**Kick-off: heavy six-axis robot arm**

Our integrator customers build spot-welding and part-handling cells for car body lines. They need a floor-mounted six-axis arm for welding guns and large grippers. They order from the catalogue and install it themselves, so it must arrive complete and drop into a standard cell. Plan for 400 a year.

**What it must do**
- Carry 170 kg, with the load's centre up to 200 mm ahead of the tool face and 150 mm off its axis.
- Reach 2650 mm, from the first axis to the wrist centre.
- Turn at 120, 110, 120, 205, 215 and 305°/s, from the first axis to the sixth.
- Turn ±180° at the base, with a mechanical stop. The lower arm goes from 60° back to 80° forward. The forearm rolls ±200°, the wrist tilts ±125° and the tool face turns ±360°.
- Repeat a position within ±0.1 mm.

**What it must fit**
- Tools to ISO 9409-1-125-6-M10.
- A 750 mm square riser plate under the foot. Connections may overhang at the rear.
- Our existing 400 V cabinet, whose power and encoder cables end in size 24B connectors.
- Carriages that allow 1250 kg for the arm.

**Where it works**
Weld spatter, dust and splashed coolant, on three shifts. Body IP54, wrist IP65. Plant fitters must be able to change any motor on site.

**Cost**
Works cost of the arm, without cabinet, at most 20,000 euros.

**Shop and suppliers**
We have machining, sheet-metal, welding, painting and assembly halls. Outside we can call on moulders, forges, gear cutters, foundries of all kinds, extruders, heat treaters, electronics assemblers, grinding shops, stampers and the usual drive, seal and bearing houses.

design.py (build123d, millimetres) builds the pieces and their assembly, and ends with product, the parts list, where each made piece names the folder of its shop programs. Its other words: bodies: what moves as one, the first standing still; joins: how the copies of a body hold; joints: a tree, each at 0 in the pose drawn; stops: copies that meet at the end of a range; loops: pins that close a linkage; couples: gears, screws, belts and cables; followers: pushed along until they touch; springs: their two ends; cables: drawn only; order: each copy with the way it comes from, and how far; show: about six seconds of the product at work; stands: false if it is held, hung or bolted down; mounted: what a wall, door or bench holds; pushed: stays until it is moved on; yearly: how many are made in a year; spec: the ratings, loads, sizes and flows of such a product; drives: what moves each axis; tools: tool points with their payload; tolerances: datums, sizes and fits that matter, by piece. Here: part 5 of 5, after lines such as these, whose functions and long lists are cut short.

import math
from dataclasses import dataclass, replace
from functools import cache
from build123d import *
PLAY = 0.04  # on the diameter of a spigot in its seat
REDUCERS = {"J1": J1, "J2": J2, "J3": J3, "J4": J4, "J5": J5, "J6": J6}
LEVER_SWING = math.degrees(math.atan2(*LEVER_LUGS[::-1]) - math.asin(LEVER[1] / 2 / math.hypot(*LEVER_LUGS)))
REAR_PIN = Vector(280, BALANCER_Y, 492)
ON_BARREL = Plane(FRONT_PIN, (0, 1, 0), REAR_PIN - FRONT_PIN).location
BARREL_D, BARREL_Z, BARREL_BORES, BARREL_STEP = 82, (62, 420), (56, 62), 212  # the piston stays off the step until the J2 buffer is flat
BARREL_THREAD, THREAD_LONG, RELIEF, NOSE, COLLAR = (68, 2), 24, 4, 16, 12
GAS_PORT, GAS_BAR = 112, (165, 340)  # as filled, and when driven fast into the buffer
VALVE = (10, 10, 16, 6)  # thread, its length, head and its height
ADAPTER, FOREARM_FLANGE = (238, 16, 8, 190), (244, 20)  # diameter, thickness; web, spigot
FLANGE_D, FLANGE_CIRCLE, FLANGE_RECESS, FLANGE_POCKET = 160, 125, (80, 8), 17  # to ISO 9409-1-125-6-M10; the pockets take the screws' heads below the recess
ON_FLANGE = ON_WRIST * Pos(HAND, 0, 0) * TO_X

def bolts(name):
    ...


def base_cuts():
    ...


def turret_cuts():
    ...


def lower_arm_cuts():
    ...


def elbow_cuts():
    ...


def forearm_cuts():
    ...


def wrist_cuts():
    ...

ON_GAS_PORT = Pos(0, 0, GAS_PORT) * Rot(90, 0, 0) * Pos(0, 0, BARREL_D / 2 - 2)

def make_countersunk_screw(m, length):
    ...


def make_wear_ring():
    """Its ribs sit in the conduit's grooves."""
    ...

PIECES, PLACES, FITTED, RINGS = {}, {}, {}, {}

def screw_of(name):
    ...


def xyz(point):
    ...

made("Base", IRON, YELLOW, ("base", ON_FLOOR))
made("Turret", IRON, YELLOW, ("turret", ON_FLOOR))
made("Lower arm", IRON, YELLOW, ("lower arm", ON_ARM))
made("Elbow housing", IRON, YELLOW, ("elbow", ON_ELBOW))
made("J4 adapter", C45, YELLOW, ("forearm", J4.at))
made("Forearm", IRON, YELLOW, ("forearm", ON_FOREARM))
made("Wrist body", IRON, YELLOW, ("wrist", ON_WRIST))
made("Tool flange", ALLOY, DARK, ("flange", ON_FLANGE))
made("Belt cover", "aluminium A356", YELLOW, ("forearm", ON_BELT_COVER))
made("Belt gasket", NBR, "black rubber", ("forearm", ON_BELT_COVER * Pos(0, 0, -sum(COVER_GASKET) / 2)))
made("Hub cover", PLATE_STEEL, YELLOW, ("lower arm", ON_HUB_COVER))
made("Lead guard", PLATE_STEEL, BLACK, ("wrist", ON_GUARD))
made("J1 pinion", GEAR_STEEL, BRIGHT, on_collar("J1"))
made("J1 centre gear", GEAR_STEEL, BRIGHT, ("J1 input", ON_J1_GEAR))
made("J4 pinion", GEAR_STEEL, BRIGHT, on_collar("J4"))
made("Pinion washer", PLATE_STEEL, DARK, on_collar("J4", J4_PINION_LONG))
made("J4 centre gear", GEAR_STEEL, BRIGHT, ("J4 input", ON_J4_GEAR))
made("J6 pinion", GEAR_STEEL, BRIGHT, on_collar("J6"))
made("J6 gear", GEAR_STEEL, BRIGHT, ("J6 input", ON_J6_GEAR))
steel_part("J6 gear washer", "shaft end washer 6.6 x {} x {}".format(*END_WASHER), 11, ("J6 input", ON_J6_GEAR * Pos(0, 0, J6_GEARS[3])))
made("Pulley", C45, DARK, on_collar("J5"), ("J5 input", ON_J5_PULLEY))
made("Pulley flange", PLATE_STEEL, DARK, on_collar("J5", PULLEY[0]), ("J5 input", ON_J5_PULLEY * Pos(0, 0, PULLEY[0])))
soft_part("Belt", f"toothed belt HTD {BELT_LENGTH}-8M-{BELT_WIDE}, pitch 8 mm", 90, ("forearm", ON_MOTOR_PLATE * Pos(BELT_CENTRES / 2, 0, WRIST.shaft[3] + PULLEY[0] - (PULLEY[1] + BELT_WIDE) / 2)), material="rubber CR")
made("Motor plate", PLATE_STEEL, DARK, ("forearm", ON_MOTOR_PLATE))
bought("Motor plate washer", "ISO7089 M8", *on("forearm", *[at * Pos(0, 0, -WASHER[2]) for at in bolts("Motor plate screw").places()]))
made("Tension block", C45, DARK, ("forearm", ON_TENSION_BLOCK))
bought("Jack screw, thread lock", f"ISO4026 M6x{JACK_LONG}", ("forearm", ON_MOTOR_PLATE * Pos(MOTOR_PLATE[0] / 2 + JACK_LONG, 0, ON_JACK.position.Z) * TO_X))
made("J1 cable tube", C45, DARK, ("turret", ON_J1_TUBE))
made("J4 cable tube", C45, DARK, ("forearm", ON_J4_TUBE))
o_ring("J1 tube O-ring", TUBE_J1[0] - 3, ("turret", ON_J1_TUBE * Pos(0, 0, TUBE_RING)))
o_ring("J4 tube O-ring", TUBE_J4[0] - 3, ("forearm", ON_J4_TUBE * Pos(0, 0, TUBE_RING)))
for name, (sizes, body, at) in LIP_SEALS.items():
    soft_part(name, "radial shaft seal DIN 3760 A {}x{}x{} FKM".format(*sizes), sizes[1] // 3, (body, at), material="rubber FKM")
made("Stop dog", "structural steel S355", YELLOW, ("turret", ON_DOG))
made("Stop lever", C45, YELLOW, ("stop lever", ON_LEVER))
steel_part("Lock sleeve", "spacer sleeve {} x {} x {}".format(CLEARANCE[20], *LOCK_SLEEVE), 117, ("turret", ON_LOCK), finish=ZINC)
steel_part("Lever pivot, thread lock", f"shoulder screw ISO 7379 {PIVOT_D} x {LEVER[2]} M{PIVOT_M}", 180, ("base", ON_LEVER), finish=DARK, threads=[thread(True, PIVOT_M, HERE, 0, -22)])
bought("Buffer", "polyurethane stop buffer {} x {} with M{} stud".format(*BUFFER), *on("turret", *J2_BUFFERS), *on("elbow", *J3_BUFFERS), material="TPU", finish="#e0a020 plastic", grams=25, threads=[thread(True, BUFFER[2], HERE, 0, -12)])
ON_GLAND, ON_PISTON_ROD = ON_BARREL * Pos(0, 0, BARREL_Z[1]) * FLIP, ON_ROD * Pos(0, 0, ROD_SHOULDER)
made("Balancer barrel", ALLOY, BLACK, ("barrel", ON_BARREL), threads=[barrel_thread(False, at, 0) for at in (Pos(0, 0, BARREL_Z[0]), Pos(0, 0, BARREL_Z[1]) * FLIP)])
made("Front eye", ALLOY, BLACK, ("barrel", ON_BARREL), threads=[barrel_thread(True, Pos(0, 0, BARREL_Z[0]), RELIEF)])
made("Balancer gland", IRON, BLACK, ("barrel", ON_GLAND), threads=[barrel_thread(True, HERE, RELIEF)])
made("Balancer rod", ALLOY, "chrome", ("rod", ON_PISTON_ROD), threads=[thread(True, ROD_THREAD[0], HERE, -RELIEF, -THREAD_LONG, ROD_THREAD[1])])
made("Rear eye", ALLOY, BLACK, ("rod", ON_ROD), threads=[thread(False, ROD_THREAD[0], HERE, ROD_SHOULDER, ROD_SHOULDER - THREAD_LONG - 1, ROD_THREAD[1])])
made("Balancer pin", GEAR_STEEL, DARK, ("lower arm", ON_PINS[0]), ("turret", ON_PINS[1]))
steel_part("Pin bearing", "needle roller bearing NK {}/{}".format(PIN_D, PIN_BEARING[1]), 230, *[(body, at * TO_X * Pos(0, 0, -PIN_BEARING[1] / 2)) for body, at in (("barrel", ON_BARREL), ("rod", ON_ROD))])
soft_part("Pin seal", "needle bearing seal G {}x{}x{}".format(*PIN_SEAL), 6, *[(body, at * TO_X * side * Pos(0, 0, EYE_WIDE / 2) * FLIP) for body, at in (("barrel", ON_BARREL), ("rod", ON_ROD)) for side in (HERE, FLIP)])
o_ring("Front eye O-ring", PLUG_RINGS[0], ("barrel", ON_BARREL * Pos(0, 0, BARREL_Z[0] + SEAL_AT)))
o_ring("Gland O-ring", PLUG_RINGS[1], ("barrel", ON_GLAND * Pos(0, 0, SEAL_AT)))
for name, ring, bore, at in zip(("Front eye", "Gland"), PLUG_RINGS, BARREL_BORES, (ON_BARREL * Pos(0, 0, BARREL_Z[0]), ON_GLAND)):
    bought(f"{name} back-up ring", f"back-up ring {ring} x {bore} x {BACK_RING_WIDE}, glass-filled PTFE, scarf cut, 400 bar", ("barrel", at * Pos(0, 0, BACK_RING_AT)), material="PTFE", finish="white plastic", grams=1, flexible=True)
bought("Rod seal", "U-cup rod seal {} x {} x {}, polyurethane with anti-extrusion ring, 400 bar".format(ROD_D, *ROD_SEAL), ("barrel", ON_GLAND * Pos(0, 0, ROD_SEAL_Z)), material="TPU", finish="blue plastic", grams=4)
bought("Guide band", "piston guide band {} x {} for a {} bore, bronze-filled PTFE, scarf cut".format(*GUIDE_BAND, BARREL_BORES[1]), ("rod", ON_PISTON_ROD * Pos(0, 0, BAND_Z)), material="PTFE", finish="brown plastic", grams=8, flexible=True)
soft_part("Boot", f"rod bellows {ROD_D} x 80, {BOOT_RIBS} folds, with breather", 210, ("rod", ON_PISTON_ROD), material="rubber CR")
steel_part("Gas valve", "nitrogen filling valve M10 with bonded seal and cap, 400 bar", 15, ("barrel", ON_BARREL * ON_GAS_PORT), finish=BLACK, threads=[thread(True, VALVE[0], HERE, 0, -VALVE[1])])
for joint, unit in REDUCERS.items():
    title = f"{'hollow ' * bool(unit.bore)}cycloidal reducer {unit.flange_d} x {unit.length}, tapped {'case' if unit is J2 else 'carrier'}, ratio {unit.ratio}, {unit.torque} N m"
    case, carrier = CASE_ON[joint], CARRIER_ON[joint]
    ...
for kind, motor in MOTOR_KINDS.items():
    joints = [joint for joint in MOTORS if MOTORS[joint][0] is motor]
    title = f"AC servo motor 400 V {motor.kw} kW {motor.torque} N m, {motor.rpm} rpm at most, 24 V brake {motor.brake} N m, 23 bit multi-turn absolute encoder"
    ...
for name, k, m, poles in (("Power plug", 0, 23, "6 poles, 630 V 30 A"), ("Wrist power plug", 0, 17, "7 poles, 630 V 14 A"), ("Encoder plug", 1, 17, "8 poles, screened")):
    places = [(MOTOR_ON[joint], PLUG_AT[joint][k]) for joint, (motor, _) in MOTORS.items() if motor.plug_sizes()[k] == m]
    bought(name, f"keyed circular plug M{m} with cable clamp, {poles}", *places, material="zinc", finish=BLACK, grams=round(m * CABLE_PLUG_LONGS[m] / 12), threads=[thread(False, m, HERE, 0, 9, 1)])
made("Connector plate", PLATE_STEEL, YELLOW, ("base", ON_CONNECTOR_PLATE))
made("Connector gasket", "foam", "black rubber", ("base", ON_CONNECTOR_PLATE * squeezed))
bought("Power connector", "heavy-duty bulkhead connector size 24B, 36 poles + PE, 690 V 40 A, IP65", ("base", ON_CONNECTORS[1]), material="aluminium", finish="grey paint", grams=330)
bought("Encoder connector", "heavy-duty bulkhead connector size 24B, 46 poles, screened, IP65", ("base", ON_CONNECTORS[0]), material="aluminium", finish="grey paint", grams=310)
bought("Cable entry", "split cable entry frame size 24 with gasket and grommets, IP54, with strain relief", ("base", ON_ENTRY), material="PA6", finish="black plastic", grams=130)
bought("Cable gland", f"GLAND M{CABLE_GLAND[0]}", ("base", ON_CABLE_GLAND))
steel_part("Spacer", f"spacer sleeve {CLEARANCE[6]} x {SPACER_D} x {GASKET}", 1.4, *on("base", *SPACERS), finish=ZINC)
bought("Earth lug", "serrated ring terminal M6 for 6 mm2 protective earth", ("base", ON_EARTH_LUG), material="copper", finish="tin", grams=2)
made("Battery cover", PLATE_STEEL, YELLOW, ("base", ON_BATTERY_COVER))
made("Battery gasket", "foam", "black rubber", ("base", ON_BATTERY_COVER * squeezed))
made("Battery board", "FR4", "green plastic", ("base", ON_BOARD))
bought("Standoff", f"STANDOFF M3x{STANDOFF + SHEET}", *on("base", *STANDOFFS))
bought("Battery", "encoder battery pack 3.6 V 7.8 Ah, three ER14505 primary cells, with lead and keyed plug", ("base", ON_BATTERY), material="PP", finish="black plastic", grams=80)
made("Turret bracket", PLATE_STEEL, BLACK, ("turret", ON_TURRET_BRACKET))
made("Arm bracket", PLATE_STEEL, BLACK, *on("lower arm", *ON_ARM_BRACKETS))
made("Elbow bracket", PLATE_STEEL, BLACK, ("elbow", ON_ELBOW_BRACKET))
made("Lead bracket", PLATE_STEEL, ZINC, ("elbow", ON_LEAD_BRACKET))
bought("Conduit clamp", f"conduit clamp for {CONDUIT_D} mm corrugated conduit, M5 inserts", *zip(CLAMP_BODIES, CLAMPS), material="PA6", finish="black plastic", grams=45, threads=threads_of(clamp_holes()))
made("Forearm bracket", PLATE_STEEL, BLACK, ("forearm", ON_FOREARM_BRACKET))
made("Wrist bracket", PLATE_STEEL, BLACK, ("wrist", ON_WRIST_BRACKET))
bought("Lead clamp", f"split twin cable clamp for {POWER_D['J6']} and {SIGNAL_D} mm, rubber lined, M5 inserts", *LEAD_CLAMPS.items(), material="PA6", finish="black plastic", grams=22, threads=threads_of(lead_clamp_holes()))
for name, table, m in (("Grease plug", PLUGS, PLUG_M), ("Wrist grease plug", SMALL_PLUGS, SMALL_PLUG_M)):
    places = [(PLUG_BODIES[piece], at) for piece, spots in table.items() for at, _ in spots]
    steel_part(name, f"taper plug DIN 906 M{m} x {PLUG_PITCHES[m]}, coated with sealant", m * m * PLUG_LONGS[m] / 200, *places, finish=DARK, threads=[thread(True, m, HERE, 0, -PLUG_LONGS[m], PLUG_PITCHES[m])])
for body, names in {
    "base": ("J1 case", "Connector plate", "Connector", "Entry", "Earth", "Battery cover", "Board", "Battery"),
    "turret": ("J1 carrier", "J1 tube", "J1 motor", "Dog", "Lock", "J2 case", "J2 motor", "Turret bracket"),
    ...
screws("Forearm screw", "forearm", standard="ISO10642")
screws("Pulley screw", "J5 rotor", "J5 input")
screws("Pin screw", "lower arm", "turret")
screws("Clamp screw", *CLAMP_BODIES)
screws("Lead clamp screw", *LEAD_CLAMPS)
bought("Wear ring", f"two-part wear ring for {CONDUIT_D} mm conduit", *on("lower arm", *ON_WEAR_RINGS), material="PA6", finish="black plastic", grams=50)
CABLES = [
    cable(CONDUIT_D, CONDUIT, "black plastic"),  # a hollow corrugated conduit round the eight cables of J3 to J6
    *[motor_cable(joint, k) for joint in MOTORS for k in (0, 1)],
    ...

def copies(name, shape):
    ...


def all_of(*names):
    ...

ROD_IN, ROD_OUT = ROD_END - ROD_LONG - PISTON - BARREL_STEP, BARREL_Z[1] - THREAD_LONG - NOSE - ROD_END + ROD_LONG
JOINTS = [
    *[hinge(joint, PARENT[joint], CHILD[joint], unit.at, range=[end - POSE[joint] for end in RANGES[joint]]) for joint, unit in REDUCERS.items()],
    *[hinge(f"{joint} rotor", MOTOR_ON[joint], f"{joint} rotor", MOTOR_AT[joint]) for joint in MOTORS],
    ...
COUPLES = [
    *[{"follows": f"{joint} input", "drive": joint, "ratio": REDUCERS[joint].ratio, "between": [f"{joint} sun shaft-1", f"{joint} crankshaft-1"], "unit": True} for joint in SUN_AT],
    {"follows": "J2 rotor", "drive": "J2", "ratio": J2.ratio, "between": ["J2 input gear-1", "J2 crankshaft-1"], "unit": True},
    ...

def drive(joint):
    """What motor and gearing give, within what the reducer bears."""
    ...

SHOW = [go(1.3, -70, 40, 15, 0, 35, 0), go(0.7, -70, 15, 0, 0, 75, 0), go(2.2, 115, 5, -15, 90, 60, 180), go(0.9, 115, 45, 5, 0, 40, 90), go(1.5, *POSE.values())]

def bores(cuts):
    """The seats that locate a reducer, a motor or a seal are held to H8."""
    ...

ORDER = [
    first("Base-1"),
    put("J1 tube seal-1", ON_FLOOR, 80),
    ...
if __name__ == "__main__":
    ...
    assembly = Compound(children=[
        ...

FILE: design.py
        *copies("J1 gear screw, thread lock", screw_of("J1 gear screw")),  # J1 gear screw, thread lock
        *copies("J4 gear screw, thread lock", screw_of("J4 gear screw")),  # J4 gear screw, thread lock
        *copies("J6 gear screw, thread lock", screw_of("J6 gear screw")),  # J6 gear screw, thread lock
        *copies("J1 pinion screw, thread lock", screw_of("J1 pinion screw")),  # J1 pinion screw, thread lock
        *copies("J4 pinion screw, thread lock", screw_of("J4 pinion screw")),  # J4 pinion screw, thread lock
        *copies("J6 pinion screw, thread lock", screw_of("J6 pinion screw")),  # J6 pinion screw, thread lock
        *copies("J2 input screw, thread lock", screw_of("J2 input screw")),  # J2 input screw, thread lock
        *copies("J3 input screw, thread lock", screw_of("J3 input screw")),  # J3 input screw, thread lock
        *copies("Forearm screw", make_countersunk_screw(bolts("Forearm screw").m, bolts("Forearm screw").length)),  # Forearm screw
        *copies("Pulley screw, thread lock", screw_of("Pulley screw")),  # Pulley screw, thread lock
        *copies("Pin screw, thread lock", screw_of("Pin screw")),  # Pin screw, thread lock
        *copies("Clamp screw, thread lock", screw_of("Clamp screw")),  # Clamp screw, thread lock
        *copies("Lead clamp screw, thread lock", screw_of("Lead clamp screw")),  # Lead clamp screw, thread lock
        *copies("Wear ring", make_wear_ring()),  # Wear ring
    ])

BODIES = {}
for name, places in PLACES.items():
    for k, (body, _) in enumerate(places, 1):
        BODIES.setdefault(body, []).append(f"{name}-{k}")

product = {
    "name": "Six-axis industrial robot arm, 170 kg payload, 2650 mm reach",
    "yearly": 400,
    "pieces": PIECES,
    "bodies": BODIES,
    "joins": [
        *[[standoff, "Battery cover-1", "press"] for standoff in all_of("Standoff")],  # self-clinching; their heads and serrations are left off
        ["Pin bearing-1", "Front eye-1", "press"],
        ["Pin bearing-2", "Rear eye-1", "press"],
        *[[seal, eye, "press"] for seal, eye in zip(all_of("Pin seal"), ("Front eye-1", "Front eye-1", "Rear eye-1", "Rear eye-1"))],
        ["J1 tube seal-1", "Base-1", "press"],
        ["J4 tube seal-1", "Elbow housing-1", "press"],
        ["J5 input seal-1", "Forearm-1", "press"],
    ],
    "joints": JOINTS,
    # The axes' ranges are the controller's. The J1 lever meets its lug, and the J2 and J3 dogs their buffers, 2 to 3 degrees beyond them; J4 to J6 have no stop.
    "stops": [
        {"joint": "balancer stroke", "at": -round(ROD_IN, 2), "between": ["Balancer rod-1", "Balancer barrel-1"]},
        {"joint": "balancer stroke", "at": round(ROD_OUT, 2), "between": ["Balancer rod-1", "Balancer gland-1"]},
        *[{"joint": "stop lever", "at": way * round(LEVER_SWING, 1), "between": ["Stop lever-1", "Base-1"]} for way in (1, -1)],
    ],
    "loops": [{"between": ["rod", "turret"], "at": xyz(REAR_PIN), "axis": [0, 1, 0]}],
    "couples": COUPLES,
    "followers": [{"joint": "stop lever", "between": ["Stop lever-1", "Stop dog-1"], "pushed": True}],
    "springs": [{"copy": "Boot-1", "from": ["rod", xyz(ON_PISTON_ROD.position)], "to": ["barrel", xyz((ON_GLAND * Pos(0, 0, -COLLAR)).position)]}],
    # The controller stands in a cabinet of its own, with the stop circuit, which cuts the drives and drops all six brakes.
    # Motor rails: six fused 400 V servo drives, through the power connector, each on a screened cable of its own with earth and a brake pair.
    #   J1, J2: 5.5 kW, 15 A, 45 A peak, 4 mm2.  J3: 5 kW, 14 A, 42 A peak, 2.5 mm2.  J4, J5: 3 kW, 8 A, 24 A peak, 1.5 mm2.  J6: 2 kW, 5 A, 15 A peak, 1 mm2.
    #   Both J6 leads are torsion cables for 360 degrees a metre each way.
    # Brake rail: 24 V, 6 A from the cabinet, one output for each brake (1.2 A at most), on the brake pair of that motor's cable.
    # Encoder rail: 5 V, 1 A from the drives, through the encoder connector, on one screened cable for each encoder with its serial pair.
    # Backup rail: 3.6 V, 1 mA from the battery in the base, through the battery board and the encoder connector to all six encoders.
    # Earth: 6 mm2 from the power connector to the base's own screw; each other link through its motor's cable and flange.
    "cables": CABLES,
    "drives": [drive(joint) for joint in REDUCERS],
    "tools": [{"on": "Tool flange-1", "at": xyz(ON_FLANGE.position), "payload_kg": 170}],
    "order": ORDER,
    "show": SHOW,
    "stands": False,
    "mounted": ["Base-1"],
    "tolerances": {
        **{name: bores(cuts()) for name, cuts in (("Base", base_cuts), ("Turret", turret_cuts), ("Lower arm", lower_arm_cuts), ("Elbow housing", elbow_cuts), ("Forearm", forearm_cuts), ("Wrist body", wrist_cuts))},
        "J4 adapter": {"general": "ISO 2768-mK", "features": [{"at": [(ADAPTER[3] - PLAY) / 2, 0, ADAPTER[1] + 2], "size": "h7"}]},
        "Tool flange": {"general": "ISO 2768-mK", "features": [{"at": [0, 0, -FLANGE_RECESS[1] / 2], "d": FLANGE_RECESS[0], "size": "H7"}, {"at": [FLANGE_D / 2, 0, -15], "size": "h8"}]},
    },
    "spec": {
        "grams": 1094000,
        "volts": 400,
        "ip": 54,  # the body; the wrist is IP65
        "mates": [["Tool flange-1", f"PCD {FLANGE_CIRCLE}"]],
        "loads": [{"in": "Balancer barrel-1", "bar": GAS_BAR[1]}],
        "flows": [{"of": "nitrogen", "bar": GAS_BAR[1], "in": xyz((ON_BARREL * ON_GAS_PORT * Pos(0, 0, -2 * VALVE[1])).position), "out": xyz((ON_BARREL * Pos(0, 0, BARREL_STEP)).position), "bore": 3}],
    },
}
